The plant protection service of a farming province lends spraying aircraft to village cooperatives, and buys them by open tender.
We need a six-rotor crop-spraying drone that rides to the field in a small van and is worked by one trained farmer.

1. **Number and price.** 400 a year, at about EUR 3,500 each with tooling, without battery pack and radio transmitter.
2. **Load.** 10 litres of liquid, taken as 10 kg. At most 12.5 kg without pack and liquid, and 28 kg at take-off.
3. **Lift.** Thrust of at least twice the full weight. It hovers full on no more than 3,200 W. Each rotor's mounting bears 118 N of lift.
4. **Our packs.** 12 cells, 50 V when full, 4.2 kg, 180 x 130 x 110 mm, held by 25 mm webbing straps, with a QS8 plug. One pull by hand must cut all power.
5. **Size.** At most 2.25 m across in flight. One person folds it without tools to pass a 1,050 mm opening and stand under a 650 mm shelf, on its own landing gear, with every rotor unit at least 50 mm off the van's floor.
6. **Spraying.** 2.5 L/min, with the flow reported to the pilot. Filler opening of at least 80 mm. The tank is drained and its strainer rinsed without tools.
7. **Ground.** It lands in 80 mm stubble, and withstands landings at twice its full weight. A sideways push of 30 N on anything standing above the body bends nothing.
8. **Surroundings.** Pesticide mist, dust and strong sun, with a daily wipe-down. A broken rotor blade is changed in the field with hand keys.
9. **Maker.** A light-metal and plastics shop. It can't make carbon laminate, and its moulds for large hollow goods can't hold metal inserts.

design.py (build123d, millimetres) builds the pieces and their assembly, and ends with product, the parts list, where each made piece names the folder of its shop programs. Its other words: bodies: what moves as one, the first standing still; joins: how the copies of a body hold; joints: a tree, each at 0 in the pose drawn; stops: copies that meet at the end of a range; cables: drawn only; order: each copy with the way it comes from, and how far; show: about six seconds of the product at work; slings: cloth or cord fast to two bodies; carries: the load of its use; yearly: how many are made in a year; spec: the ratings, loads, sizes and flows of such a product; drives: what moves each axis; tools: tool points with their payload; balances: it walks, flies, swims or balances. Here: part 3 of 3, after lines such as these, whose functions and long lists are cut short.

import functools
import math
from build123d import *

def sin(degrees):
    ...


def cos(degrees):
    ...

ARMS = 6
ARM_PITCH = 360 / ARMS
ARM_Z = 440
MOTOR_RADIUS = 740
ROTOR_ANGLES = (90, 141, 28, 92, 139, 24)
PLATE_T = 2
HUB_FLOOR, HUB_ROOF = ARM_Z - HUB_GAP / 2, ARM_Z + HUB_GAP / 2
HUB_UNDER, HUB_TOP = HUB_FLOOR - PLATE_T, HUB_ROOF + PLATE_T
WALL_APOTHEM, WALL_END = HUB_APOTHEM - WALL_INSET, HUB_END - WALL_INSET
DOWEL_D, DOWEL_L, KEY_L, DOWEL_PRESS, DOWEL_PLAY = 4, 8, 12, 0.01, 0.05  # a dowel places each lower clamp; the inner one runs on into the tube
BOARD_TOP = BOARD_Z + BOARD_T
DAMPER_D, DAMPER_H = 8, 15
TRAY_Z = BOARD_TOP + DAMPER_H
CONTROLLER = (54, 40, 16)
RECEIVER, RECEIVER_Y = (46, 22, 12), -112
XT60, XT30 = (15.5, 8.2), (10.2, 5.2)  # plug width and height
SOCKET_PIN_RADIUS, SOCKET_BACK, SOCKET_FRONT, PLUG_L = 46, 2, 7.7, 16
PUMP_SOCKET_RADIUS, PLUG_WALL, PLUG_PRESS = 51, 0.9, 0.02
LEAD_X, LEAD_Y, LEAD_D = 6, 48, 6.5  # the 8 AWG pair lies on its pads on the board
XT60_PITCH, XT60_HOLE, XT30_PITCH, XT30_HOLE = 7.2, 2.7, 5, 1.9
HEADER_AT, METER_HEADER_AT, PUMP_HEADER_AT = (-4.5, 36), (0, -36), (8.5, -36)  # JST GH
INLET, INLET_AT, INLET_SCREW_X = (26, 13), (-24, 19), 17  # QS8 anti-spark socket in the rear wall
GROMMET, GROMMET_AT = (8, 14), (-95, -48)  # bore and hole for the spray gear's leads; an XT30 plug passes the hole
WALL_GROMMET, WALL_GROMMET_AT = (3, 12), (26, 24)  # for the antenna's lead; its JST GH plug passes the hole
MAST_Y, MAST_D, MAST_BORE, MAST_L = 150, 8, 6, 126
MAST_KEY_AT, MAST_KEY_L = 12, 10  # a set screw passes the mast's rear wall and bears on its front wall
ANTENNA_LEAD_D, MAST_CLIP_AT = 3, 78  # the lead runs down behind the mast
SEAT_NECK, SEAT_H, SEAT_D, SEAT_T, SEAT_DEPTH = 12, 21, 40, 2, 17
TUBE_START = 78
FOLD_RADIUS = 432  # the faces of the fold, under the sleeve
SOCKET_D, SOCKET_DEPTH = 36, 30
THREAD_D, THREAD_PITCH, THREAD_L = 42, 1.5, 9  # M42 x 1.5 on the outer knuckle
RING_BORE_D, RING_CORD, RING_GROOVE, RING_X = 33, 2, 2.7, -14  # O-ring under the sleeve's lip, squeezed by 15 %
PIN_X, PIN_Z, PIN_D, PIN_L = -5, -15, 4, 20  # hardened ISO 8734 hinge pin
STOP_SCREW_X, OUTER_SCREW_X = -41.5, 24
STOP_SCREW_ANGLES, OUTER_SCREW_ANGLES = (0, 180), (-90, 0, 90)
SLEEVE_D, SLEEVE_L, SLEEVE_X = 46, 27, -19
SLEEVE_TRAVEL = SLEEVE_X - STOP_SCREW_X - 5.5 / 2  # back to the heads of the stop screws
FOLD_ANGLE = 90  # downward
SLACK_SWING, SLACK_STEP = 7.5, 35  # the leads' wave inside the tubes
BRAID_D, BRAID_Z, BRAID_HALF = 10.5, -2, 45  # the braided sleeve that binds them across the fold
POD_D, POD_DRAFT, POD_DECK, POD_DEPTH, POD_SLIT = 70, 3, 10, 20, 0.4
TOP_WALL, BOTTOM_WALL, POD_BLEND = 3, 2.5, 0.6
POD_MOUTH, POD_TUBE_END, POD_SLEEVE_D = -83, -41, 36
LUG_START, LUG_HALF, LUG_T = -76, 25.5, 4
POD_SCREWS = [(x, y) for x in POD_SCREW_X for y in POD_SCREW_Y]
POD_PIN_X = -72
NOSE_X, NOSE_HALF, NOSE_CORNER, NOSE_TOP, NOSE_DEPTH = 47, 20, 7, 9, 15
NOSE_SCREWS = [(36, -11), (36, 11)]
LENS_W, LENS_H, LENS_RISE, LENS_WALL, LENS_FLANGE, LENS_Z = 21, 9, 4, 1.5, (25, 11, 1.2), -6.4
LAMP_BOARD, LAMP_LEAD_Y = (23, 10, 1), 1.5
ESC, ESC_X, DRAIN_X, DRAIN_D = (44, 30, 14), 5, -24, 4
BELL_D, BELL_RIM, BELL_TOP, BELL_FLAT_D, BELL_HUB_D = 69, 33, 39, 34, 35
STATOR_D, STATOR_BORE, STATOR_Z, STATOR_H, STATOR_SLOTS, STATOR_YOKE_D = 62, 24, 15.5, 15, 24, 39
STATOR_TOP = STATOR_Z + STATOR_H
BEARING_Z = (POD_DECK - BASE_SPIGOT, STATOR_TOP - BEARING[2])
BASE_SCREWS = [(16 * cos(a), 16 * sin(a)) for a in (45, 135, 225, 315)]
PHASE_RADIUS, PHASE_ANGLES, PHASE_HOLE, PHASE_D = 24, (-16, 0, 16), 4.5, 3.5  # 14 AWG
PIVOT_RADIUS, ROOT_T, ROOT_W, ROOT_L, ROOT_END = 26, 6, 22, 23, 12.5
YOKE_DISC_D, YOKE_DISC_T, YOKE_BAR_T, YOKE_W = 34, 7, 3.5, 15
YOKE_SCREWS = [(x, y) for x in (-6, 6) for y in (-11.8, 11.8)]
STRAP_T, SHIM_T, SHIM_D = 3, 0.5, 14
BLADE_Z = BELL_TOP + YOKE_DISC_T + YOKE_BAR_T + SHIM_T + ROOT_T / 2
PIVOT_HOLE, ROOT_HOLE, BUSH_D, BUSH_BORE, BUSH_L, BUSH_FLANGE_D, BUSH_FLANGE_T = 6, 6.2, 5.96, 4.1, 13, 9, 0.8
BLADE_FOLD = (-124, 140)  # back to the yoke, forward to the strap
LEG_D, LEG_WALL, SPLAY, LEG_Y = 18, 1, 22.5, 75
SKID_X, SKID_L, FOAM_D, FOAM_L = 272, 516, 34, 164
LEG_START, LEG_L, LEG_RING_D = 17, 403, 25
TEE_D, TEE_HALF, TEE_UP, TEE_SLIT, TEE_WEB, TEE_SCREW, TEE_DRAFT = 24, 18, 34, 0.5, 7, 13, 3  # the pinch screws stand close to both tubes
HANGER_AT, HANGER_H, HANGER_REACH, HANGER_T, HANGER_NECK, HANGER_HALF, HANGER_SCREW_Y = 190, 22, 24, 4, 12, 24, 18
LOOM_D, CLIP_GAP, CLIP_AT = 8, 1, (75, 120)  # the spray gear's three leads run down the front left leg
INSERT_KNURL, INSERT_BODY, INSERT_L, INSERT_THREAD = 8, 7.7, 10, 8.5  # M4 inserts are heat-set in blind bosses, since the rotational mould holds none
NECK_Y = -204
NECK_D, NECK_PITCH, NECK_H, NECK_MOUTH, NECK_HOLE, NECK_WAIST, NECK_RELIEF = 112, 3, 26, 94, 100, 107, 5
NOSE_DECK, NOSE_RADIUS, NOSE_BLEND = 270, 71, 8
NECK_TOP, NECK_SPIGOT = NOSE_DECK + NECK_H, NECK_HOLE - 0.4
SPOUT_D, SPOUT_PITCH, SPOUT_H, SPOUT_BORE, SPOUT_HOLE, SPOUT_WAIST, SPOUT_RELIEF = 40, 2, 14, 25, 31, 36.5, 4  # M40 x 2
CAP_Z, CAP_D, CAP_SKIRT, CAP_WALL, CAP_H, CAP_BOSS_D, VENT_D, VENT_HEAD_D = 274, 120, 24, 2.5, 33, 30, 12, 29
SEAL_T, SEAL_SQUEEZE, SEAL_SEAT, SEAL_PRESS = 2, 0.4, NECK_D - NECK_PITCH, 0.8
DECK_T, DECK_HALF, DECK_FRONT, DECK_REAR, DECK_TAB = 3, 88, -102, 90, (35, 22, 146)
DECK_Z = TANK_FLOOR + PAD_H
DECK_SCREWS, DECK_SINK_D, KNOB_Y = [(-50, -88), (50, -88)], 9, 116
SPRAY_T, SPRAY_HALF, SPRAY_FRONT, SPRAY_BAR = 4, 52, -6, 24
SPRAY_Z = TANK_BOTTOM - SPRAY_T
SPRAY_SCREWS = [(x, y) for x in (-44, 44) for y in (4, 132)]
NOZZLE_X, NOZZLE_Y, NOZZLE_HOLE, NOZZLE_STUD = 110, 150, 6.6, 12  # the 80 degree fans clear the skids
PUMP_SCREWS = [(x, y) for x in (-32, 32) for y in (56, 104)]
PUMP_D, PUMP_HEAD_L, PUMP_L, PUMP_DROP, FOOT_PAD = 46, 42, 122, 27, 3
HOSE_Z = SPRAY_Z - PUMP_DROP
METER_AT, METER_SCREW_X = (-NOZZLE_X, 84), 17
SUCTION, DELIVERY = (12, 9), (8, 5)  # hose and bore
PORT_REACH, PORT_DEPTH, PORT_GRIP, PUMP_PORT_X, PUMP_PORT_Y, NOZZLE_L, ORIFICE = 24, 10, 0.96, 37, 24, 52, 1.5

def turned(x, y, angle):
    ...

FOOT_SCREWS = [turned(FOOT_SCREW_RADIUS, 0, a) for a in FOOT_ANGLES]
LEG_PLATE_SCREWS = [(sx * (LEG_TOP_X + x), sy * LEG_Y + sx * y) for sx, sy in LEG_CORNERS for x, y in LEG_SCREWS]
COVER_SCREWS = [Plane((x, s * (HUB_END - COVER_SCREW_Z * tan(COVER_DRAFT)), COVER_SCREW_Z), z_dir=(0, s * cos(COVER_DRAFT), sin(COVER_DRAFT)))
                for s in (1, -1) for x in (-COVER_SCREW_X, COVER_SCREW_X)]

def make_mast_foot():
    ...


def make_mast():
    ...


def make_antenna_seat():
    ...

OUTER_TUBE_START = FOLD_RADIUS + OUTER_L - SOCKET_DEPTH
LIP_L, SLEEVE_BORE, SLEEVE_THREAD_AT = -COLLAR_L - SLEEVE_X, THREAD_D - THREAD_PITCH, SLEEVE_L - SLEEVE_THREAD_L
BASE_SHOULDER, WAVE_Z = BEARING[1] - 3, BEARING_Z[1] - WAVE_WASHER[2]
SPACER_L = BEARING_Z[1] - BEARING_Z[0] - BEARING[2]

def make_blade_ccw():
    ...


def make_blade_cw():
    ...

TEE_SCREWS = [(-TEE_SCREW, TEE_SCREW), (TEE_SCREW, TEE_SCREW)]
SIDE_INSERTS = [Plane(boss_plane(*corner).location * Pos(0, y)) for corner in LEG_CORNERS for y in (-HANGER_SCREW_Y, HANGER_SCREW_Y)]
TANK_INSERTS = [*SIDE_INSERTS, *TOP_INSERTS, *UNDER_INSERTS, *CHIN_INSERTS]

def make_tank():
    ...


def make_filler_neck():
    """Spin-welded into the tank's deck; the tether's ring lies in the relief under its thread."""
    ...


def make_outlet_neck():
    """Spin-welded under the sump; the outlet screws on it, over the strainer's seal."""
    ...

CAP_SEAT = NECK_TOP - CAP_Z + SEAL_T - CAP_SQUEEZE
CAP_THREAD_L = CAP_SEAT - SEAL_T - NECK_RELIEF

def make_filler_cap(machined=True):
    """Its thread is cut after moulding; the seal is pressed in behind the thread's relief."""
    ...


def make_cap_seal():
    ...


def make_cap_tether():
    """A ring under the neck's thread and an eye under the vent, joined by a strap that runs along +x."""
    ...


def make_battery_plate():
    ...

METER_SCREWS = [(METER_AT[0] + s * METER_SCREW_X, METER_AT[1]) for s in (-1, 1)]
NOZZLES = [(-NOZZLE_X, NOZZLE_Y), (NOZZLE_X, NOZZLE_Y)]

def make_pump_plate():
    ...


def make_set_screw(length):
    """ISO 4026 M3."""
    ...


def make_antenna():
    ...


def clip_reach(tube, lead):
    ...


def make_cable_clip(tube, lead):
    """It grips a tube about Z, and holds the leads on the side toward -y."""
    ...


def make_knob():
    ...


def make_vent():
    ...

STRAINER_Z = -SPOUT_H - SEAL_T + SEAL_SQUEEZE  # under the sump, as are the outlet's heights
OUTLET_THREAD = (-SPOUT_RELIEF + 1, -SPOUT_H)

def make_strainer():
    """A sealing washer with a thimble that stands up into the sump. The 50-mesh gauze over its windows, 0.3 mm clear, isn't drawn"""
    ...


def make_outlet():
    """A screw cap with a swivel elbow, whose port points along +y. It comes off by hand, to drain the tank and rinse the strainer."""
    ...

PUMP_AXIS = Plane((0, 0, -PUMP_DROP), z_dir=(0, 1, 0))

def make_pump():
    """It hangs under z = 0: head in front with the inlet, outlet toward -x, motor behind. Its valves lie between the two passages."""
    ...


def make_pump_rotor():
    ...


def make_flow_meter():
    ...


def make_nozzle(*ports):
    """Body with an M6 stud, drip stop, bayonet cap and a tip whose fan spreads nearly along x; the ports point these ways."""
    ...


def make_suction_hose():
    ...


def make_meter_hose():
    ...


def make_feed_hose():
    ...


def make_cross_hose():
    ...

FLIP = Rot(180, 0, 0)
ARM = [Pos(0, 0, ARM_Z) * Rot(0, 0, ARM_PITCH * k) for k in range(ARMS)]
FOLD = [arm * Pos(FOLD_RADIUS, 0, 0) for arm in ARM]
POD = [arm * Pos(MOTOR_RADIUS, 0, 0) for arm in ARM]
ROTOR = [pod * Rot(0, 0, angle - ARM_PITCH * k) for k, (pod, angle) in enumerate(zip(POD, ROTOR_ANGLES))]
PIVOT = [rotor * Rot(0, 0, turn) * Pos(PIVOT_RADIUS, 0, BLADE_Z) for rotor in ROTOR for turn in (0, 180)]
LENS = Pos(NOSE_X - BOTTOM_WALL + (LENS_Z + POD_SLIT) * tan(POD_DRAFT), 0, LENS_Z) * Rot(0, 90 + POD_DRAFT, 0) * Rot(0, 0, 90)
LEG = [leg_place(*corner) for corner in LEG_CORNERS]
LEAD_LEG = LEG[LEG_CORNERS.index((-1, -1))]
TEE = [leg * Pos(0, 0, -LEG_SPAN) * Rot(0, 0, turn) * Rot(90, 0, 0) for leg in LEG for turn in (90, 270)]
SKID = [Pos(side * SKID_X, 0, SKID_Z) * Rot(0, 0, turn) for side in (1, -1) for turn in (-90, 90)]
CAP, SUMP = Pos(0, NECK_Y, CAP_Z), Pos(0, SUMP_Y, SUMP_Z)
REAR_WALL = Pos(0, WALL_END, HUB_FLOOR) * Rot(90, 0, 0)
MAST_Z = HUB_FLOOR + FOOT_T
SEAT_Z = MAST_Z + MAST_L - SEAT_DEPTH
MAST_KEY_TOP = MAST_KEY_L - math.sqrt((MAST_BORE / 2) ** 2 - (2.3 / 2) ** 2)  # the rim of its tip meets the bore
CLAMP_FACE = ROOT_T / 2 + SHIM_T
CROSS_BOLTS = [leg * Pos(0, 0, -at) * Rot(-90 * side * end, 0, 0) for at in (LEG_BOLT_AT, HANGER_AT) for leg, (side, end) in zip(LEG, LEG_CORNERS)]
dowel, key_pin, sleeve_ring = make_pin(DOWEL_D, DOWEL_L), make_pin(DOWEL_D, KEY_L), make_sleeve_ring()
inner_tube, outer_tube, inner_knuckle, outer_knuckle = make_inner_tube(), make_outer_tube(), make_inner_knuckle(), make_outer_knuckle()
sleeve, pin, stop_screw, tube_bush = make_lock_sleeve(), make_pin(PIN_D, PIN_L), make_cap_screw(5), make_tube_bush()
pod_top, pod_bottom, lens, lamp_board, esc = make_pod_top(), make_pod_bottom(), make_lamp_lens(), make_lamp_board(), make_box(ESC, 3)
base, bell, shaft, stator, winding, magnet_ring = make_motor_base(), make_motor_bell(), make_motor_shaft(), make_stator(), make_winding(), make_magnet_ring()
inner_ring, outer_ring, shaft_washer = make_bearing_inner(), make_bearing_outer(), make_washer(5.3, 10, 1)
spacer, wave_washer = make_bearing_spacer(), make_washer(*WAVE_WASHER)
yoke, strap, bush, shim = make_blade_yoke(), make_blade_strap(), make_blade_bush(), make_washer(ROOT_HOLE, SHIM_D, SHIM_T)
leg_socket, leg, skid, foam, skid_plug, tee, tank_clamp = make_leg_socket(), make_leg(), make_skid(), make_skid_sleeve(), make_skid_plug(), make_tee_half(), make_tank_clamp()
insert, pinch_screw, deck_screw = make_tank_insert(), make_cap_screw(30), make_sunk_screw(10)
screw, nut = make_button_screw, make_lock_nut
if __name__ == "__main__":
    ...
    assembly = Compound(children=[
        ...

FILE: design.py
        Pos(0, MAST_Y, HUB_FLOOR) * make_mast_foot(),  # Mast foot-1
        *[Pos(x, MAST_Y + y, HUB_UNDER) * FLIP * screw(3, 8) for x, y in FOOT_SCREWS],  # Foot screw
        Pos(0, MAST_Y, MAST_Z) * make_mast(),  # Mast-1
        Pos(0, MAST_Y + MAST_KEY_TOP, MAST_Z + MAST_KEY_AT) * Rot(-90, 0, 0) * make_set_screw(MAST_KEY_L),  # Mast screw-1
        Pos(0, MAST_Y, MAST_Z + MAST_CLIP_AT) * Rot(0, 0, 180) * make_cable_clip(MAST_D, ANTENNA_LEAD_D),  # Mast clip-1
        Pos(0, MAST_Y, SEAT_Z) * make_antenna_seat(),  # Antenna seat-1
        Pos(0, MAST_Y, SEAT_Z + SEAT_H) * make_antenna(),  # Antenna-1
        *[arm * Pos(TUBE_START, 0, 0) * inner_tube for arm in ARM],  # Inner tube
        *[arm * Pos(TUBE_START, 0, 0) * Rot(0, -90, 0) * tube_bush for arm in ARM],  # Tube bush
        *[fold * inner_knuckle for fold in FOLD],  # Inner knuckle
        *[fold * Rot(a, 0, 0) * Pos(STOP_SCREW_X, 0, SOCKET_D / 2) * stop_screw for fold in FOLD for a in STOP_SCREW_ANGLES],  # Stop screw
        *[fold * Pos(PIN_X, PIN_L / 2, PIN_Z) * Rot(90, 0, 0) * pin for fold in FOLD],  # Hinge pin
        *[fold * Pos(RING_X, 0, 0) * Rot(0, 90, 0) * sleeve_ring for fold in FOLD],  # Sleeve ring
        *[fold * Pos(SLEEVE_X, 0, 0) * sleeve for fold in FOLD],  # Lock sleeve
        *[fold * outer_knuckle for fold in FOLD],  # Outer knuckle
        *[fold * Rot(a, 0, 0) * Pos(OUTER_SCREW_X, 0, SOCKET_D / 2) * screw(3, 5) for fold in FOLD for a in OUTER_SCREW_ANGLES],  # Knuckle screw
        *[arm * Pos(OUTER_TUBE_START, 0, 0) * outer_tube for arm in ARM],  # Outer tube
        *[pod * pod_top for pod in POD],  # Pod top
        *[pod * pod_bottom for pod in POD],  # Pod bottom
        *[pod * Pos(x, y, LUG_T) * screw(3, 8) for pod in POD for x, y in POD_SCREWS],  # Pod screw
        *[pod * Pos(POD_PIN_X, 0, POD_SLEEVE_D / 2) * screw(3, 5) for pod in POD],  # Key screw
        *[pod * Pos(x, y, -NOSE_DEPTH) * FLIP * screw(3, 20) for pod in POD for x, y in NOSE_SCREWS],  # Nose screw
        *[pod * LENS * lens for pod in POD],  # Lamp lens
        *[pod * LENS * Pos(0, 0, -LENS_FLANGE[2] - LAMP_BOARD[2]) * lamp_board for pod in POD],  # Lamp board
        *[pod * Pos(ESC_X, 0, BOTTOM_WALL - POD_DEPTH) * esc for pod in POD],  # Speed controller
        *[pod * base for pod in POD],  # Motor base
        *[pod * Pos(x, y, POD_DECK - TOP_WALL) * FLIP * screw(3, 8) for pod in POD for x, y in BASE_SCREWS],  # Base screw
        *[pod * stator for pod in POD],  # Stator
        *[pod * winding for pod in POD],  # Winding
        *[pod * Pos(0, 0, z) * outer_ring for pod in POD for z in BEARING_Z],  # Bearing outer ring
        *[rotor * Pos(0, 0, z) * inner_ring for rotor in ROTOR for z in BEARING_Z],  # Bearing inner ring
        *[pod * Pos(0, 0, WAVE_Z) * wave_washer for pod in POD],  # Wave washer
        *[rotor * Pos(0, 0, BEARING_Z[1] - SPACER_L) * spacer for rotor in ROTOR],  # Bearing spacer
        *[rotor * magnet_ring for rotor in ROTOR],  # Magnet ring
        *[rotor * bell for rotor in ROTOR],  # Motor bell
        *[rotor * shaft for rotor in ROTOR],  # Motor shaft
        *[rotor * Pos(0, 0, BEARING_Z[0]) * FLIP * shaft_washer for rotor in ROTOR],  # Shaft washer
        *[rotor * Pos(0, 0, BEARING_Z[0] - 1) * FLIP * screw(5, 10) for rotor in ROTOR],  # Shaft screw
        *[rotor * Pos(0, 0, BELL_TOP) * yoke for rotor in ROTOR],  # Blade yoke
        *[rotor * Pos(x, y, BELL_TOP + YOKE_DISC_T) * screw(3, 12) for rotor in ROTOR for x, y in YOKE_SCREWS],  # Yoke screw
        *[rotor * Pos(0, 0, BLADE_Z + CLAMP_FACE) * strap for rotor in ROTOR],  # Blade strap
        *[pivot * Pos(0, 0, -CLAMP_FACE - YOKE_BAR_T) * bush for pivot in PIVOT],  # Blade bush
        *[pivot * Pos(0, 0, z) * shim for pivot in PIVOT for z in (-CLAMP_FACE, ROOT_T / 2)],  # Friction washer
        *[pivot * Pos(0, 0, CLAMP_FACE + STRAP_T) * screw(4, 20) for pivot in PIVOT],  # Blade bolt
        *[pivot * Pos(0, 0, -CLAMP_FACE - YOKE_BAR_T - BUSH_FLANGE_T) * FLIP * nut(4) for pivot in PIVOT],  # Blade nut
        *[pivot * make_blade_ccw() for n, pivot in enumerate(PIVOT) if n // 2 % 2 == 0],  # Blade CCW
        *[pivot * make_blade_cw() for n, pivot in enumerate(PIVOT) if n // 2 % 2 == 1],  # Blade CW
        *[place * leg_socket for place in LEG],  # Leg socket
        *[Pos(x, y, HUB_FLOOR) * screw(4, 8) for x, y in LEG_PLATE_SCREWS],  # Leg screw
        *[place * leg for place in LEG],  # Leg
        *[LEAD_LEG * Pos(0, 0, -at) * make_cable_clip(LEG_D, LOOM_D) for at in CLIP_AT],  # Cable clip
        *[place * Pos(0, 0, -HANGER_AT) * tank_clamp for place in LEG],  # Tank clamp
        *[place * Pos(0, 0, LEG_RING_D / 2) * screw(3, 30) for place in CROSS_BOLTS],  # Cross bolt
        *[place * FLIP * Pos(0, 0, LEG_RING_D / 2) * nut(3) for place in CROSS_BOLTS],  # Cross nut
        *[place * tee for place in TEE],  # Tee half
        *[place * Pos(*TEE_SCREWS[0], TEE_WEB) * screw(3, 12) for place in TEE],  # Tee screw
        *[place * skid for place in SKID[::2]],  # Skid
        *[place * Pos(SKID_L / 2 - FOAM_L, 0, 0) * foam for place in SKID],  # Skid sleeve
        *[place * Pos(SKID_L / 2, 0, 0) * Rot(0, 90, 0) * skid_plug for place in SKID],  # Skid plug
        make_tank(),  # Tank-1
        Pos(0, NECK_Y, NOSE_DECK) * make_filler_neck(),  # Filler neck-1
        *[seat.location * insert for seat in TANK_INSERTS],  # Tank insert
        *[seat.location * Pos(0, 0, HANGER_T) * screw(4, 10) for seat in SIDE_INSERTS],  # Tank screw
        CAP * make_filler_cap(),  # Filler cap-1
        CAP * Pos(0, 0, CAP_SEAT - SEAL_T) * make_cap_seal(),  # Cap seal-1
        CAP * Pos(0, 0, CAP_H) * make_vent(),  # Cap vent-1
        Pos(0, NECK_Y, NOSE_DECK) * Rot(0, 0, -90) * make_cap_tether(),  # Cap tether-1
        Pos(0, 0, DECK_Z) * make_battery_plate(),  # Battery plate-1
        *[Pos(x, y, DECK_Z + DECK_T) * deck_screw for x, y in DECK_SCREWS],  # Deck screw
        Pos(0, KNOB_Y, DECK_Z + DECK_T) * make_knob(),  # Deck knob-1
        SUMP * FLIP * make_outlet_neck(),  # Outlet neck-1
        SUMP * Pos(0, 0, STRAINER_Z) * make_strainer(),  # Strainer-1
        SUMP * make_outlet(),  # Outlet-1
        Pos(0, 0, SPRAY_Z) * make_pump_plate(),  # Pump plate-1
        *[Pos(x, y, SPRAY_Z) * FLIP * screw(4, 10) for x, y in SPRAY_SCREWS],  # Plate screw
        Pos(0, 0, SPRAY_Z) * make_pump(),  # Pump-1
        Pos(0, 0, SPRAY_Z) * PUMP_AXIS.offset(PUMP_L - 30).location * make_pump_rotor(),  # Pump rotor-1
        Pos(*METER_AT, SPRAY_Z) * make_flow_meter(),  # Flow meter-1
        *[Pos(x, y, SPRAY_Z - FOOT_PAD) * FLIP * screw(3, 6) for x, y in [*PUMP_SCREWS, *METER_SCREWS]],  # Pump screw
        Pos(*NOZZLES[0], SPRAY_Z) * make_nozzle((1, 0, 0), (0, -1, 0)),  # Nozzle-1
        Pos(*NOZZLES[1], SPRAY_Z) * make_nozzle((-1, 0, 0)),  # End nozzle-1

        *[Pos(x, y, SPRAY_Z + SPRAY_T) * nut(6) for x, y in NOZZLES],  # Nozzle nut
        Pos(0, 0, HOSE_Z) * make_suction_hose(),  # Suction hose-1
        Pos(0, 0, HOSE_Z) * make_meter_hose(),  # Meter hose-1
        Pos(0, 0, HOSE_Z) * make_feed_hose(),  # Feed hose-1
        Pos(0, 0, HOSE_Z) * make_cross_hose(),  # Cross hose-1
    ])


# ---------------------------------------------------------------- product
def copies(name, count, lot=0):
    """The names of count copies of a piece; lot picks those of one arm, leg or pivot."""
    return [f"{name}-{lot * count + n + 1}" for n in range(count)]


def one(name, lot=0):
    return f"{name}-{lot + 1}"


def point(place, x=0, y=0, z=0):
    return [round(v, 3) for v in (place * Pos(x, y, z)).position]


def way(place, x=0, y=0, z=0):
    return [round(v, 6) for v in ((place * Pos(x, y, z)).position - place.position).normalized()]


def blade_name(k, j):
    return one("Blade CW" if k % 2 else "Blade CCW", k // 2 * 2 + j)


def made(name, material, finish, **more):
    return {name: {"folder": name.lower().replace(" ", "_"), "material": material, "finish": finish, **more}}


def unit(name, sold_as, finish, grams, **more):
    return {name: {"bought": sold_as, "finish": finish, "grams": grams, **more}}


def fastener(name, standard, finish="stainless steel"):
    """All are stainless. Screws without a lock nut are set with thread locker, but for those of cover and battery plate."""
    return {name: {"bought": standard, "material": STAINLESS, "finish": finish}}


def thread(male, d, pitch, start, end):
    return {"male": male, "d": d, "pitch": pitch, "from": list(start), "to": list(end)}


ALLOY, STRONG_ALLOY, LAMINATE, NYLON, STAINLESS = "aluminium 6061-T6", "aluminium 7075-T6", "phenolic laminate", "PA6-GF30", "stainless steel 304"
BLACK, PAINTED, BRIGHT, PLASTIC, NATURAL = "#141517 anodised", "#141517 paint", "aluminium", "#161719 plastic", "#e8e8e4 plastic"
MOTOR = "frameless outrunner motor 6215, 180 rpm/V, 50 V, 80 A peak"
PUMP = "brushless motor 48 V 60 W with driver and diaphragm pump head, 5 L/min, with built-in bypass valve 4.5 bar"
NOZZLE = "flat-spray nozzle 80-04 with 50-mesh tip screen and drip stop, 1.6 L/min at 3 bar"
BRIGHT_SCREWS = {"Bottom screw": "M4x8", "Top screw": "M4x8", "Block screw": "M3x8", "Cover screw": "M3x8", "Post screw": "M3x8", "Tray screw": "M3x6", "Socket screw": "M3x10", "Foot screw": "M3x8",
                 "Pod screw": "M3x8", "Nose screw": "M3x20", "Base screw": "M3x8", "Shaft screw": "M5x10", "Yoke screw": "M3x12", "Blade bolt": "M4x20",
                 "Leg screw": "M4x8", "Plate screw": "M4x10", "Pump screw": "M3x6"}
BLACK_SCREWS = {"Key screw": "M3x5", "Knuckle screw": "M3x5", "Cross bolt": "M3x30", "Tee screw": "M3x12", "Tank screw": "M4x10"}
HOSES = {"Suction hose": (SUCTION, ("Outlet-1", "Pump-1")), "Meter hose": (DELIVERY, ("Pump-1", "Flow meter-1")),
         "Feed hose": (DELIVERY, ("Flow meter-1", "Nozzle-1")), "Cross hose": (DELIVERY, ("Nozzle-1", "End nozzle-1"))}
NUTS = {"Socket nut": "M3", "Blade nut": "M4", "Cross nut": "M3", "Nozzle nut": "M6"}

pieces = {
    **made("Bottom plate", STRONG_ALLOY, BLACK), **made("Top plate", STRONG_ALLOY, BLACK), **made("Socket wall", STRONG_ALLOY, BLACK), **made("Controller tray", LAMINATE, PLASTIC),
    **made("Lower clamp", ALLOY, BRIGHT), **made("Upper clamp", ALLOY, BRIGHT), **made("Cover block", ALLOY, BRIGHT),
    **made("Corner wall", "ASA", PLASTIC), **made("End wall", "ASA", PLASTIC), **made("Cover", "ASA", "#26272b plastic"), **made("Cover gasket", "foam", "black rubber"),
    **made("Board post", ALLOY, BRIGHT), **made("Power board", "FR4", "green"), **made("Lamp board", "FR4", "green"),
    **made("Mast foot", ALLOY, BLACK), **made("Mast", ALLOY, BLACK), **made("Antenna seat", ALLOY, BLACK),
    **made("Inner tube", STRONG_ALLOY, BLACK), **made("Outer tube", STRONG_ALLOY, BLACK), **made("Inner knuckle", STRONG_ALLOY, BRIGHT),
    **made("Outer knuckle", STRONG_ALLOY, BRIGHT, threads=[thread(True, THREAD_D, THREAD_PITCH, (0, 0, 0), (THREAD_L, 0, 0))]),
    **made("Lock sleeve", ALLOY, BRIGHT, threads=[thread(False, THREAD_D, THREAD_PITCH, (SLEEVE_L, 0, 0), (SLEEVE_THREAD_AT, 0, 0))]),
    **made("Pod top", "aluminium A380", PAINTED), **made("Pod bottom", "aluminium A380", PAINTED), **made("Lamp lens", "PC", "clear"),
    **made("Motor base", ALLOY, BLACK), **made("Motor bell", ALLOY, BLACK), **made("Motor shaft", "stainless steel 303", "stainless steel"),
    **made("Bearing spacer", "stainless steel 303", "stainless steel"),
    **made("Blade yoke", ALLOY, BLACK), **made("Blade strap", ALLOY, BLACK), **made("Blade bush", "stainless steel 303", "stainless steel"),
    **made("Blade CCW", NYLON, "#5d6066 plastic"), **made("Blade CW", NYLON, "#5d6066 plastic"),
    **made("Leg socket", ALLOY, BLACK), **made("Leg", STRONG_ALLOY, BLACK), **made("Skid", STRONG_ALLOY, BLACK), **made("Skid sleeve", "foam", "#2c2d2f rubber"),
    **made("Tee half", "aluminium A380", BRIGHT), **made("Tank clamp", ALLOY, BRIGHT),
    **made("Tank", "HDPE", NATURAL), **made("Filler neck", "HDPE", NATURAL, threads=[thread(True, NECK_D, NECK_PITCH, (0, 0, NECK_H), (0, 0, NECK_RELIEF))]),
    **made("Outlet neck", "HDPE", NATURAL, threads=[thread(True, SPOUT_D, SPOUT_PITCH, (0, 0, SPOUT_H), (0, 0, SPOUT_RELIEF))]),
    **made("Filler cap", "PP", PLASTIC, threads=[thread(False, NECK_D, NECK_PITCH, (0, 0, 0), (0, 0, CAP_THREAD_L))]),
    **made("Cap seal", "foam", "black rubber"), **made("Cap tether", "PP", PLASTIC, flexible=True),
    **made("Battery plate", LAMINATE, "#24262b plastic"), **made("Pump plate", "aluminium 5052-H32", BRIGHT),
    **unit("Stator", MOTOR, "steel", 150), **unit("Winding", MOTOR, "copper", 95), **unit("Magnet ring", MOTOR, "black paint", 80),
    **unit("Speed controller", "potted sensorless ESC, 50 V 80 A, with 5 V lamp output", PLASTIC, 60),
    **unit("Flight controller", "multirotor flight controller 5 V 2 W with gyros, accelerometers and barometer", BRIGHT, 70),
    **unit("Receiver", "2.4 GHz radio receiver 5 V, with telemetry", PLASTIC, 15), **unit("Antenna", "satellite receiver and compass puck 5 V", "#202223 plastic", 45),
    **unit("Arm socket", "XT60PW-F socket 60 A", "yellow plastic", 5), **unit("Arm plug", "XT60-M plug 60 A", "yellow plastic", 4),
    **unit("Arm fuse", "surface-mount fuse 60 A, 75 V DC", "white plastic", 2),
    **unit("Pump socket", "XT30PW-F socket 15 A", "yellow plastic", 2), **unit("Pump plug", "XT30-M plug 15 A", "yellow plastic", 2),
    **unit("Battery socket", "QS8 anti-spark panel socket 60 V 110 A, 300 A peak", PLASTIC, 25),
    **unit("Damper", "vibration mount 8 x 15, M3 male and female", "black rubber", 2, threads=[thread(True, 3, 0.5, (0, 0, 0), (0, 0, -8)), thread(False, 3, 0.5, (0, 0, DAMPER_H), (0, 0, DAMPER_H - 5))]),
    **{k: v for name, (bore, hole) in (("Grommet", GROMMET), ("Wall grommet", WALL_GROMMET))
       for k, v in unit(name, f"slit push-in grommet {bore} x {hole} x {PLATE_T}", "black rubber", 1, material="rubber EPDM").items()},
    **unit("Wave washer", "bearing preload wave washer for a 19 mm bore, free height 2, 30 N at 1", "steel", 0.2, material="stainless spring steel 301"),
    **unit("Hinge pin", f"hardened dowel pin ISO 8734 {PIN_D} x {PIN_L}", "stainless steel", 2, material="stainless steel 420"),
    **unit("Tube bush", "push-in rubber cable bush for tube 30 x 1", "black rubber", 2, material="rubber EPDM"),
    **unit("Cable clip", "nylon cable clip for tube 18 and cable 8", PLASTIC, 1, material="PA6"),
    **unit("Mast clip", "nylon cable clip for tube 8 and cable 3", PLASTIC, 0.5, material="PA6"),
    **unit("Friction washer", "PTFE washer 6.2 x 14 x 0.5", "white plastic", 0.2, material="PTFE"),
    **unit("Skid plug", "ribbed rubber plug for tube 18 x 1", PLASTIC, 2, material="rubber EPDM"),
    **unit("Tank insert", f"blind knurled heat-set insert M4, {INSERT_KNURL} x {INSERT_L}", "stainless steel", 3, material=STAINLESS, threads=[thread(False, 4, 0.7, (0, 0, 0), (0, 0, -INSERT_THREAD))]),
    **unit("Deck knob", "knurled thumb screw M4 x 10", PLASTIC, 4, threads=[thread(True, 4, 0.7, (0, 0, 0), (0, 0, -10))]),
    **unit("Cap vent", "push-in rubber breather valve 12 mm", "#2a2c2e plastic", 3, material="rubber EPDM"),
    **unit("Outlet", "tank outlet cap M40 x 2 with swivel elbow and 12 mm push-in port", "#d8d8d2 plastic", 22, material="PP",
           threads=[thread(False, SPOUT_D, SPOUT_PITCH, *((0, 0, z) for z in OUTLET_THREAD))]),
    **unit("Strainer", "50-mesh stainless thimble strainer on a rubber sealing washer 38 x 2", "black rubber", 6, material="rubber EPDM"),
    **unit("Pump", PUMP, PLASTIC, 330), **unit("Pump rotor", PUMP, "steel", 60),
    **unit("Flow meter", "turbine flow meter 0.3 to 6 L/min, 5 V, with push-in ports", PLASTIC, 35),
    **unit("Nozzle", NOZZLE + ", two push-in ports", PLASTIC, 24, threads=[thread(True, 6, 1, (0, 0, NOZZLE_STUD), (0, 0, 0))]),
    **unit("End nozzle", NOZZLE + ", one push-in port", PLASTIC, 22, threads=[thread(True, 6, 1, (0, 0, NOZZLE_STUD), (0, 0, 0))]),
    **{name: {"bought": f"polyurethane hose {d} x {bore}", "finish": "clear", "material": "TPU", "tube": d} for name, ((d, bore), _) in HOSES.items()},
    "Bearing outer ring": {"bought": "BEARING 698"}, "Bearing inner ring": {"bought": "BEARING 698"},
    "Sleeve ring": {"bought": f"ORING {RING_BORE_D}x{RING_CORD}", "material": "rubber EPDM"},
    **fastener("Key pin", f"ISO2338 {DOWEL_D}x{KEY_L}"), **fastener("Clamp dowel", f"ISO2338 {DOWEL_D}x{DOWEL_L}"),
    **fastener("Mast screw", f"ISO4026 M3x{MAST_KEY_L}"), **fastener("Deck screw", "ISO10642 M4x10", "blackened steel"),
    **fastener("Shaft washer", "ISO7089 M5"), **fastener("Pinch screw", "ISO4762 M3x30"), **fastener("Stop screw", "ISO4762 M3x5", "blackened steel")}
for kind, sizes, look in (("ISO7380", BRIGHT_SCREWS, "stainless steel"), ("ISO7380", BLACK_SCREWS, "blackened steel"), ("ISO10511", NUTS, "stainless steel")):
    for name, size in sizes.items():
        pieces |= fastener(name, f"{kind} {size}", look)

ON_ARM = {"Outer knuckle": 1, "Knuckle screw": 3, "Outer tube": 1, "Pod top": 1, "Pod bottom": 1, "Pod screw": 4, "Key screw": 1, "Nose screw": 2, "Lamp lens": 1,
          "Lamp board": 1, "Speed controller": 1, "Motor base": 1, "Base screw": 4, "Stator": 1, "Winding": 1, "Bearing outer ring": 2, "Wave washer": 1}
ON_ROTOR = {"Bearing inner ring": 2, "Bearing spacer": 1, "Magnet ring": 1, "Motor bell": 1, "Motor shaft": 1, "Shaft washer": 1, "Shaft screw": 1, "Blade yoke": 1, "Yoke screw": 4, "Blade strap": 1,
            "Blade bush": 2, "Friction washer": 4, "Blade bolt": 2, "Blade nut": 2}
UNLOCKED = -SLEEVE_TRAVEL / THREAD_PITCH * 360  # after five turns the sleeve is off its thread and slides the rest of the way; its joint counts all of it as turns
PARKED = [(ARM_PITCH * k + 90 - angle) % 180 for k, angle in enumerate(ROTOR_ANGLES)]  # blades square to the arm
CAP_TURNS = (NECK_TOP - CAP_Z) / NECK_PITCH
Z_UP, Z_DOWN, LEFT, RIGHT, FRONT, REAR = [0, 0, 1], [0, 0, -1], [-1, 0, 0], [1, 0, 0], [0, -1, 0], [0, 1, 0]

bodies = {"frame": ["Bottom plate-1"], "cap": ["Filler cap-1", "Cap seal-1", "Cap vent-1"], "pump rotor": ["Pump rotor-1"]}
joints = [{"name": "cap", "type": "screw", "on": "frame", "moves": "cap", "at": point(CAP), "axis": Z_UP, "pitch": NECK_PITCH, "range": [0, 360 * CAP_TURNS], "comes_out": True},
          {"name": "pump", "type": "hinge", "on": "frame", "moves": "pump rotor", "at": [0, PUMP_L, HOSE_Z], "axis": [0, 1, 0]}]
# Rotors: 180 rpm/V gives 0.053 N m an ampere, direct drive; 28 A rated and 57 A peak.
# A rotor hovers 25.5 kg with 42 N at 3,450 rpm and 1.3 N m, and lifts 95 N at 5,200 rpm and 3 N m.
drives = [{"joint": "pump", "by": ["Pump-1", "Pump rotor-1"], "rated": 0.15, "peak": 0.3, "speed": 18000}]
# Controller, receiver and antenna stick on foam tape; the tank's two necks are spin-welded.
# Hoses are held by the collets of push-in ports, plugs by their sprung pins, and the cable clips snap shut
joins = [["Cover gasket-1", "Top plate-1", "glue"], ["Flight controller-1", "Controller tray-1", "glue"], ["Receiver-1", "Bottom plate-1", "glue"],
         ["Pump socket-1", "Power board-1", "solder"], ["Pump plug-1", "Pump socket-1", "press"],
         ["Mast clip-1", "Mast-1", "clamp"], ["Antenna seat-1", "Mast-1", "glue"], ["Antenna-1", "Antenna seat-1", "glue"],
         ["Cap vent-1", "Filler cap-1", "press"], ["Cap seal-1", "Filler cap-1", "press"], ["Filler neck-1", "Tank-1", "weld"], ["Outlet neck-1", "Tank-1", "weld"],
         *[[one(name), port, "press"] for name, (_, ports) in HOSES.items() for port in ports],
         *[[name, one("Leg", LEG.index(LEAD_LEG)), "clamp"] for name in copies("Cable clip", len(CLIP_AT))],
         *[[name, "Tank-1", "press"] for name in copies("Tank insert", len(TANK_INSERTS))]]
stops = []
for n in range(len(LEG)):
    joins += [[one("Leg", n), one("Leg socket", n), "glue"], [one("Skid sleeve", n), one("Skid", n // 2), "glue"], [one("Skid plug", n), one("Skid", n // 2), "press"],
              *[[half, tube, "clamp"] for half in copies("Tee half", 2, n) for tube in (one("Leg", n), one("Skid", n // 2))]]
for k in range(ARMS):
    n = k + 1
    bodies[f"sleeve {n}"] = [one("Lock sleeve", k)]
    bodies[f"arm {n}"] = [name for piece, count in ON_ARM.items() for name in copies(piece, count, k)]
    bodies[f"rotor {n}"] = [name for piece, count in ON_ROTOR.items() for name in copies(piece, count, k)]
    joints += [{"name": f"sleeve {n}", "type": "screw", "on": "frame", "moves": f"sleeve {n}", "at": point(FOLD[k]), "axis": way(ARM[k], x=1), "pitch": THREAD_PITCH, "range": [UNLOCKED, 0],
                "holds_by": [one("Sleeve ring", k), one("Lock sleeve", k)]},
               {"name": f"fold {n}", "type": "hinge", "on": "frame", "moves": f"arm {n}", "at": point(FOLD[k], PIN_X, 0, PIN_Z), "axis": way(ARM[k], y=1), "range": [0, FOLD_ANGLE],
                "after": {f"sleeve {n}": UNLOCKED, f"rotor {n}": PARKED[k]}, "holds_by": [one("Lock sleeve", k), one("Outer knuckle", k)]},
               {"name": f"rotor {n}", "type": "hinge", "on": f"arm {n}", "moves": f"rotor {n}", "at": point(POD[k], z=STATOR_TOP), "axis": Z_UP}]
    drives += [{"joint": f"rotor {n}", "by": [one("Stator", k), one("Magnet ring", k)], "rated": 1.5, "peak": 3, "speed": 31200}]
    stops += [{"joint": f"fold {n}", "at": at, "between": [one("Outer knuckle", k), one("Inner knuckle", k)]} for at in (0, FOLD_ANGLE)]
    stops += [{"joint": f"sleeve {n}", "at": at, "between": [one("Lock sleeve", k), other]} for at, other in ((0, one("Inner knuckle", k)), (UNLOCKED, one("Stop screw", 2 * k)))]
    for j, letter in enumerate("ab"):
        bodies[f"blade {n}{letter}"] = [blade_name(k, j)]
        joints += [{"name": f"blade {n}{letter}", "type": "hinge", "on": f"rotor {n}", "moves": f"blade {n}{letter}", "at": point(PIVOT[2 * k + j]), "axis": Z_UP,
                    "range": sorted((-1) ** k * end for end in BLADE_FOLD), "holds_by": [one("Friction washer", 4 * k + 2 * j + 1), blade_name(k, j)]}]
    joins += [*[[clamp, one("Inner tube", k), "clamp"] for clamp in copies("Upper clamp", 2, k) + copies("Lower clamp", 2, k)],
              [one("Arm socket", k), "Power board-1", "solder"], [one("Arm fuse", k), "Power board-1", "solder"], [one("Arm plug", k), one("Arm socket", k), "press"],
              [one("Tube bush", k), one("Inner tube", k), "press"], [one("Inner tube", k), one("Inner knuckle", k), "glue"], [one("Outer tube", k), one("Outer knuckle", k), "glue"], [one("Hinge pin", k), one("Inner knuckle", k), "glue"],
              *[[one(pin, k), clamp, "press"] for pin, clamp in zip(("Key pin", "Clamp dowel"), copies("Lower clamp", 2, k))],
              [one("Pod top", k), one("Outer tube", k), "clamp"], [one("Pod bottom", k), one("Outer tube", k), "clamp"],
              [one("Lamp lens", k), one("Pod bottom", k), "glue"], [one("Lamp board", k), one("Lamp lens", k), "glue"], [one("Speed controller", k), one("Pod bottom", k), "glue"],
              [one("Stator", k), one("Motor base", k), "glue"], [one("Magnet ring", k), one("Motor bell", k), "glue"], [one("Motor shaft", k), one("Motor bell", k), "press"],
              [one("Shaft screw", k), one("Motor shaft", k), "glue"],  # thread locker
              [one("Bearing outer ring", 2 * k), one("Motor base", k), "press"],
              *[[ring, one("Motor shaft", k), "press"] for ring in copies("Bearing inner ring", 2, k)]]


def put(names, side=None, travel=30, **more):
    step = {"put": [names] if isinstance(names, str) else names, **more}
    return {**step, "from": side, "travel": travel} if side else step


def group(name, *steps):
    return {"group": name, "steps": list(steps)}


def arm_steps(k):
    """One arm with its motor, built on the bench. Each bearing is pressed by the ring that is tight; the lower inner ring is backed while the shaft goes in."""
    n, out, inward, lens_at = k + 1, way(ARM[k], x=1), way(ARM[k], x=-1), POD[k] * LENS
    own = lambda name: one(name, k)
    bearing = lambda j: [one("Bearing outer ring", 2 * k + j), one("Bearing inner ring", 2 * k + j)]
    return [
        group(f"bell {n}", put(own("Motor bell")), put(own("Motor shaft"), Z_UP, 40), put(bearing(1), Z_DOWN), put(own("Bearing spacer"), Z_DOWN),
              put(own("Magnet ring"), Z_DOWN, 40)),
        group(f"motor {n}", put(own("Motor base")), put(bearing(0), Z_DOWN, 15), put(own("Wave washer"), Z_UP, 15), put([own("Stator"), own("Winding")], Z_UP),
              put(f"@bell {n}", Z_UP, 40), put(own("Shaft washer"), Z_DOWN, 15), put(own("Shaft screw"), Z_DOWN, 15)),
        group(f"pod top {n}", put(own("Pod top")), put(f"@motor {n}", Z_UP), put(copies("Base screw", 4, k), Z_DOWN, 20)),
        group(f"lamp {n}", put(own("Lamp lens")), put(own("Lamp board"), way(lens_at, z=-1), 10)),
        group(f"pod bottom {n}", put(own("Pod bottom")), put(own("Speed controller"), Z_UP), put(f"@lamp {n}", way(lens_at, y=1), 20)),
        group(f"arm {n}", put(own("Inner knuckle")), put(own("Outer knuckle"), out, 20), put(own("Hinge pin"), way(ARM[k], y=1), 35),
              put(own("Sleeve ring"), inward, 45), put(own("Lock sleeve"), inward, 60), put(own("Inner tube"), inward, 40), put(own("Tube bush"), inward, 15),
              *[put(name, way(ARM[k] * Rot(a, 0, 0), z=1), 15) for name, a in zip(copies("Stop screw", 2, k), STOP_SCREW_ANGLES)],
              put(own("Outer tube"), out, 40), *[put(name, way(ARM[k] * Rot(a, 0, 0), z=1), 15) for name, a in zip(copies("Knuckle screw", 3, k), OUTER_SCREW_ANGLES)],
              put(f"@pod top {n}", Z_UP), put(own("Key screw"), Z_UP, 15), put(f"@pod bottom {n}", Z_DOWN), put(copies("Pod screw", 4, k), Z_UP),
              put(copies("Nose screw", 2, k), Z_DOWN)),
        put(f"@arm {n}", Z_UP, 80)]


def propeller_steps(k):
    washers = copies("Friction washer", 4, k)
    return [group(f"propeller {k + 1}", put(one("Blade yoke", k)), put(copies("Blade bush", 2, k), Z_DOWN, 20), put(washers[::2], Z_UP, 15),
                  put([blade_name(k, 0), blade_name(k, 1)], Z_UP), put(washers[1::2], Z_UP, 15), put(one("Blade strap", k), Z_UP, 15),
                  put(copies("Blade bolt", 2, k), Z_UP), put(copies("Blade nut", 2, k), Z_DOWN, 15)),
            put(f"@propeller {k + 1}", Z_UP), put(copies("Yoke screw", 4, k), Z_UP)]


def cross_bolt_steps(n):
    return [put(one("Cross bolt", n), way(CROSS_BOLTS[n], z=1), 40), put(one("Cross nut", n), way(CROSS_BOLTS[n], z=-1), 15)]


order = [
    put("Bottom plate-1"), put("Grommet-1", Z_UP, 10), put(copies("Lower clamp", 12), Z_UP), put([*copies("Key pin", ARMS), *copies("Clamp dowel", ARMS)], Z_DOWN, 15),
    put(copies("Bottom screw", 24), Z_DOWN, 15),
    put(copies("Board post", 4), Z_UP), put(copies("Post screw", 4), Z_DOWN, 15), put("Mast foot-1", Z_UP), put(copies("Foot screw", 3), Z_DOWN, 15),
    put("Receiver-1", Z_UP), put(copies("Leg socket", 4), Z_DOWN), put(copies("Leg screw", 12), Z_UP),
    *[step for n, place in enumerate(LEG) for step in (put(one("Leg", n), way(place, z=-1), 40), *cross_bolt_steps(n))],
    put(copies("Cable clip", len(CLIP_AT)), way(LEAD_LEG, z=-1), 360), *[put(one("Tank clamp", n), way(place, z=-1), 260) for n, place in enumerate(LEG)],
    group("cap", put("Filler cap-1"), put("Cap seal-1", Z_DOWN), put("Cap tether-1", FRONT, 130), put("Cap vent-1", Z_UP, 15)),
    group("tank", put("Tank-1"), *[put(name, way(seat.location, z=1), 20) for name, seat in zip(copies("Tank insert", len(TANK_INSERTS)), TANK_INSERTS)],
          put("Filler neck-1", Z_UP), put("Outlet neck-1", Z_DOWN), put("Strainer-1", Z_DOWN, 60), put("Outlet-1", Z_DOWN, 40), put("Battery plate-1", Z_UP), put([*copies("Deck screw", 2), "Deck knob-1"], Z_UP), put("@cap", Z_UP, 40),
          group("spray gear", put(["Pump-1", "Pump rotor-1"]), put("Meter hose-1", LEFT, 15), put("Flow meter-1", REAR, 15), put("Feed hose-1", REAR, 15),
                put("Nozzle-1", REAR, 15), put("Cross hose-1", RIGHT, 15), put("End nozzle-1", RIGHT, 15),
                put("Pump plate-1", Z_UP), put(copies("Pump screw", 6), Z_DOWN, 60), put(copies("Nozzle nut", 2), Z_UP, 15)),
          put("Suction hose-1", REAR, 15), put("@spray gear", REAR, 220), put(copies("Plate screw", 4), Z_DOWN, 60)),
    put("@tank", Z_DOWN, 320),
    *[step for n, place in enumerate(LEG) for step in (put(copies("Tank screw", 2, n), way(place, x=1), 50), *cross_bolt_steps(len(LEG) + n))],
    *[put(one("Tee half", 2 * n + 1), way(place, x=-1), 20) for n, place in enumerate(LEG)],
    *[put(one("Skid", n), way(LEG[2 * n], x=1)) for n in range(2)],
    *[step for n, place in enumerate(LEG) for step in (put(one("Tee half", 2 * n), way(place, x=1), 20), put(one("Tee screw", 2 * n), way(place, x=1), 20),
                                                      put(one("Tee screw", 2 * n + 1), way(place, x=-1), 20), put(one("Skid sleeve", n), way(SKID[n], x=1), FOAM_L + 10),
                                                      put(one("Skid plug", n), way(SKID[n], x=1), 20))],
    group("board", put("Power board-1"), put([*copies("Arm socket", ARMS), *copies("Arm fuse", ARMS), "Pump socket-1"], Z_UP, 15),
          *[put(one("Arm plug", k), way(ARM[k], x=1), 15) for k in range(ARMS)], put("Pump plug-1", FRONT, 15)),
    put("@board", Z_UP, 40), put(copies("Damper", 4), Z_UP), put("Controller tray-1", Z_UP), put(copies("Tray screw", 4), Z_UP), put("Flight controller-1", Z_UP),
    *[step for k in range(ARMS) for step in arm_steps(k)],
    put(copies("Upper clamp", 12), Z_UP), put(copies("Pinch screw", 24), Z_UP, 45), put(copies("Corner wall", 4), Z_UP, 60), put("End wall-1", Z_UP, 60),
    group("rear wall", put("Socket wall-1"), put("Battery socket-1", REAR), put(copies("Socket screw", 2), REAR, 15), put(copies("Socket nut", 2), FRONT, 15), put("Wall grommet-1", REAR, 10)),
    put("@rear wall", Z_UP, 60),
    group("top", put("Top plate-1"), put("Cover gasket-1", Z_UP, 10), put(copies("Cover block", 2), Z_UP, 15), put(copies("Block screw", 4), Z_DOWN, 15)),
    put("@top", Z_UP), put(copies("Top screw", 24), Z_UP, 15), put("Cover-1", Z_UP, 40),
    *[put(name, way(seat.location, z=1), 12) for name, seat in zip(copies("Cover screw", 4), COVER_SCREWS)],
    put("Mast-1", Z_UP, 80), put("Mast screw-1", REAR, 15), put("Mast clip-1", Z_UP, 60), put("Antenna seat-1", Z_UP), put("Antenna-1", Z_UP),
    *[step for k in range(ARMS) for step in propeller_steps(k)]]


def cable(d, colour, *runs):
    """Each run is a body, a place and points (x, y, z) or (x, y, z, direction) in that place."""
    through = [[body, point(place, *p[:3]), *([way(place, *p[3])] if p[3:] else [])] for body, place, *points in runs for p in points]
    return {"d": d, "finish": colour, "through": through}


def arm_cables(k):
    arm, along = f"arm {k + 1}", (1, 0, 0)
    esc_in, esc_top, plug = MOTOR_RADIUS + ESC_X - ESC[0] / 2, BOTTOM_WALL - POD_DEPTH + ESC[2], SOCKET_PIN_RADIUS + SOCKET_FRONT + PLUG_L
    plug_z = BOARD_TOP + XT60[1] / 2 - ARM_Z

    def across(y, z):
        """Its way through both knuckles, in the braided sleeve."""
        return [(body, FOLD[k], *[(s * x, y, BRAID_Z + z, along) for x in (14, BRAID_HALF)[::s]]) for body, s in (("frame", -1), (arm, 1))]

    def run(d, colour, start, y, z, bound, end):
        """It snakes in both tubes, which gives the slack for the fold."""
        snake = lambda first, last: [(x, y, z + SLACK_SWING * (-1) ** n, along) for n, x in enumerate(range(first, last, SLACK_STEP))]
        return cable(d, colour, ("frame", ARM[k], *start, *snake(116, 370)), *across(*bound),
                     (arm, ARM[k], *snake(FOLD_RADIUS + BRAID_HALF + 25, 650), (esc_in - 50, y, z, along), (esc_in, *end, along)))

    def phase(colour, x, y):
        """It lies along the speed controller before it rises, so that the pod can be opened."""
        low, bend = esc_top + PHASE_D / 2, 3 * PHASE_D
        arc = [(x - bend * (1 - sin(a)), y, low + bend * (1 - cos(a)), (cos(a), 0, sin(a))) for a in (0, 30, 60, 90)]
        return cable(PHASE_D, colour, (arm, POD[k], (ESC_X - ESC[0] / 2 + 4, y, low, along), *arc, (x, y, STATOR_Z - 2, Z_UP)))

    reach = CONTROLLER[1] / 2 / sin(ARM_PITCH) if k % 3 else CONTROLLER[0] / 2
    port = [(reach, 0, TRAY_Z + 10 - ARM_Z, along), (48, 0, TRAY_Z + 9 - ARM_Z), (TUBE_START + 4, 3, 6, along)]
    return [run(4.2, "black rubber", [(plug, -XT60_PITCH / 2, plug_z, along)], -4.5, -2.5, (-2.1, -1), (-5, -8)),
            run(4.2, "red rubber", [(plug, XT60_PITCH / 2, plug_z, along)], 4.5, -2.5, (2.1, -1), (5, -8)),
            run(3, "white rubber", port, 4, 3.5, (0, 2), (0, -6)), cable(BRAID_D, "black plastic", *across(0, 0)),
            *[phase(colour, *turned(PHASE_RADIUS, 0, a)) for a, colour in zip(PHASE_ANGLES, ("blue rubber", "yellow rubber", "orange rubber"))],
            *[cable(1.2, colour, (arm, POD[k], (ESC_X + ESC[0] / 2, y, LENS_Z, along), (NOSE_X - 5, y, LENS_Z, along))) for y, colour in ((-LAMP_LEAD_Y, "red rubber"), (LAMP_LEAD_Y, "black rubber"))]]


# The middle of the spray gear's loom, from the hub down the leg: place, point and direction
HERE, PORT_Z, LOOM_Y = Location(), TRAY_Z + 10, -clip_reach(LEG_D, LOOM_D)
LOOM = [(HERE, (-11, -98, 450), (-1, -1, 0.6)), (HERE, (-38, -103, 458.5), (-cos(30), sin(30), 0)), (HERE, (-72, -83, 458.5), (-cos(30), sin(30), 0)),
        (HERE, (-91, -60, 450), (-0.35, 0.7, -0.6)), (HERE, (*GROMMET_AT, HUB_FLOOR + 6), Z_DOWN), (HERE, (*GROMMET_AT, HUB_UNDER - 6), Z_DOWN),
        (LEAD_LEG, (0, LOOM_Y, 5 - CLIP_AT[0]), Z_DOWN), (LEAD_LEG, (0, LOOM_Y, -5 - CLIP_AT[1]), Z_DOWN), (LEAD_LEG, (-11, -44, -HANGER_AT), Z_DOWN),
        (HERE, (-166, -10, 194), (0.3, 0.6, -1)), (HERE, (-112, 44, 156), (1, 0.5, -0.6))]


def loom_lead(d, colour, aside, start, end):
    """One lead of the loom, which runs aside of its middle by this much across and down."""
    points, across = [], None
    for place, at, heading in LOOM:
        heading = Vector(way(place, *heading))
        across = heading.cross(Vector(Z_UP)) if abs(heading.Z) < 0.99 else across
        points.append((*Plane(point(place, *at), x_dir=across, z_dir=heading).from_local_coords(aside), tuple(heading)))
    return cable(d, colour, ("frame", HERE, *start, *points, *end))


def off_header(x, y):
    return [(x, y, BOARD_TOP, Z_UP), (x, y - 9, BOARD_TOP + 13, FRONT), (x / 2, -74, BOARD_TOP + 12, FRONT)]


# Electrics.
# Main rail: 12-cell pack, 44.4 to 50.4 V, 72 A in hover, 110 A at the motors' rating, 300 A for seconds -> battery socket -> 8 AWG pair, each lead in a second insulating sleeve -> power board. Its plug is the hard stop.
# The motors' rail has no common fuse, whose blowing would drop the aircraft: each arm has its own, each speed controller limits its current, and the pack brings its own cell monitor.
# Motors: power board, 60 A fuse -> XT60, minus on its bevelled side -> 12 AWG pair, 12 A in hover and 50 A peak -> 80 A speed controller -> three 14 AWG phase wires -> winding. No encoder and no brake.
# Lamps: 5 V, 60 mA from each speed controller.
# Pump: power board, 5 A fuse -> XT30 -> two-core lead -> pump driver, 1.3 A. Its command: flight controller -> power board -> JST GH 2 -> two-core lead -> pump driver.
# 5 V rail: power board, 2 A fuse -> converter, 1 A -> six-core lead -> flight controller -> receiver, antenna and six signal leads. The radio disarms the motors.
# Flow meter: 5 V rail, 15 mA -> JST GH 3 -> three-core lead -> meter; its pulses return by the same lead, and over the board to the flight controller.
# The boards are lacquered against spray, and the leads plug into the bought units; lacquer, the pair's second sleeves and these small plugs aren't drawn
LEAD_Z, AERIAL_Y, (AERIAL_X, AERIAL_Z) = BOARD_TOP + LEAD_D / 2, MAST_Y + clip_reach(MAST_D, ANTENNA_LEAD_D), point(REAR_WALL, *WALL_GROMMET_AT)[::2]
cables = [
    *[lead for k in range(ARMS) for lead in arm_cables(k)],
    *[cable(LEAD_D, colour, ("frame", REAR_WALL, (INLET_AT[0] + x, INLET_AT[1], 16, Z_UP)), ("frame", HERE, (x, LEAD_Y + 20, LEAD_Z, FRONT), (x, LEAD_Y, LEAD_Z, FRONT)))
      for x, colour in ((-LEAD_X, "red rubber"), (LEAD_X, "black rubber"))],
    cable(3, "grey rubber", ("frame", HERE, (*HEADER_AT, BOARD_TOP, Z_UP), (*HEADER_AT, PORT_Z - 12, Z_UP), (HEADER_AT[0], HEADER_AT[1] - 12, PORT_Z, (0, -1, 0)), (HEADER_AT[0], CONTROLLER[1] / 2, PORT_Z, (0, -1, 0)))),
    cable(2.5, "grey rubber", ("frame", HERE, (14, RECEIVER_Y + RECEIVER[1] / 2, HUB_FLOOR + 7, (0, 1, 0)), (12, -72, 444), (3, -40, PORT_Z, (0, 1, 0)), (3, -CONTROLLER[1] / 2, PORT_Z, (0, 1, 0)))),
    cable(ANTENNA_LEAD_D, "black rubber",
          ("frame", HERE, (0, MAST_Y + SEAT_D / 2 + 4, SEAT_Z + SEAT_H, Z_DOWN), (0, AERIAL_Y, MAST_Z + MAST_CLIP_AT + 5, Z_DOWN), (0, AERIAL_Y, MAST_Z + MAST_CLIP_AT - 5, Z_DOWN),
           (4, MAST_Y + 16, HUB_ROOF, (0.3, 0.1, -1)), (AERIAL_X, WALL_END + 12, AERIAL_Z, FRONT), (AERIAL_X, WALL_END - 8, AERIAL_Z, FRONT),
           (15, 92, 454, FRONT), (17, 66, 458), (21, 44, PORT_Z + 4), (23, CONTROLLER[1] / 2, PORT_Z + 4, FRONT))),
    loom_lead(5, "black rubber", (-1.4, 0), [(0, -PUMP_SOCKET_RADIUS - SOCKET_FRONT - PLUG_L, BOARD_TOP + XT30[1] / 2, FRONT)], [(-PUMP_D / 2, 76, HOSE_Z, RIGHT)]),
    loom_lead(2.5, "grey rubber", (2, 1.5), off_header(*PUMP_HEADER_AT), [(-PUMP_D / 2 + 1, 70, HOSE_Z + 6, RIGHT)]),
    loom_lead(2.5, "grey rubber", (2, -1.5), off_header(*METER_HEADER_AT), [(METER_AT[0] + 9, METER_AT[1] - 9, HOSE_Z + 12, (-1, 1, 0))])]

each = lambda joint, value: {f"{joint} {k + 1}": value(k) for k in range(ARMS)}
blades = lambda angle: {f"blade {k + 1}{letter}": angle * side * (1 if cos(ROTOR_ANGLES[k] + PARKED[k] - ARM_PITCH * k - 90) > 0 else -1)
                        for k in range(ARMS) for letter, side in (("a", 1), ("b", -1))}

product = {
    "name": "Agricultural spraying hexacopter",
    "yearly": 400,
    "pieces": pieces, "bodies": bodies, "joins": joins, "joints": joints, "stops": stops, "drives": drives, "order": order, "cables": cables,
    "slings": [["Cap tether-1", "frame", "cap"]],
    "tools": [{"on": "Tank-1", "at": [0, 0, 215], "payload_kg": 10}],  # the liquid
    "balances": True,  # it flies
    "carries": [{"on": ["Battery plate-1"], "newtons": 42}, {"on": ["Tank-1"], "newtons": 100}],
    "show": [{"move": {**each("rotor", lambda k: PARKED[k]), **each("sleeve", lambda k: UNLOCKED)}, "seconds": 0.6},
             {"move": blades(90), "seconds": 0.5}, {"move": each("fold", lambda k: FOLD_ANGLE), "seconds": 0.9},
             {"move": each("fold", lambda k: 0), "seconds": 0.9}, {"move": {**blades(0), **each("sleeve", lambda k: 0)}, "seconds": 0.6},
             {"move": {**each("rotor", lambda k: (-1) ** k * 2160), "pump": 2160}, "light": True, "seconds": 3, "steady": True}],
    "spec": {"grams": 11300, "volts": 50, "watts": 3200,
             "loads": [{"on": "Pod top-1", "newtons": 118, "way": Z_UP, "at": point(POD[0], z=POD_DECK)}],
             "flows": [{"of": "water", "bar": 0.02, "in": [0, NECK_Y, NOSE_DECK + 10], "out": [0, PORT_DEPTH, HOSE_Z], "bore": 2.5},
                       *[{"of": "water", "bar": 4.5, "in": [-2, PUMP_PORT_Y, HOSE_Z], "out": [x, y, SPRAY_Z - NOZZLE_L + 6], "bore": ORIFICE} for x, y in NOZZLES]]}}
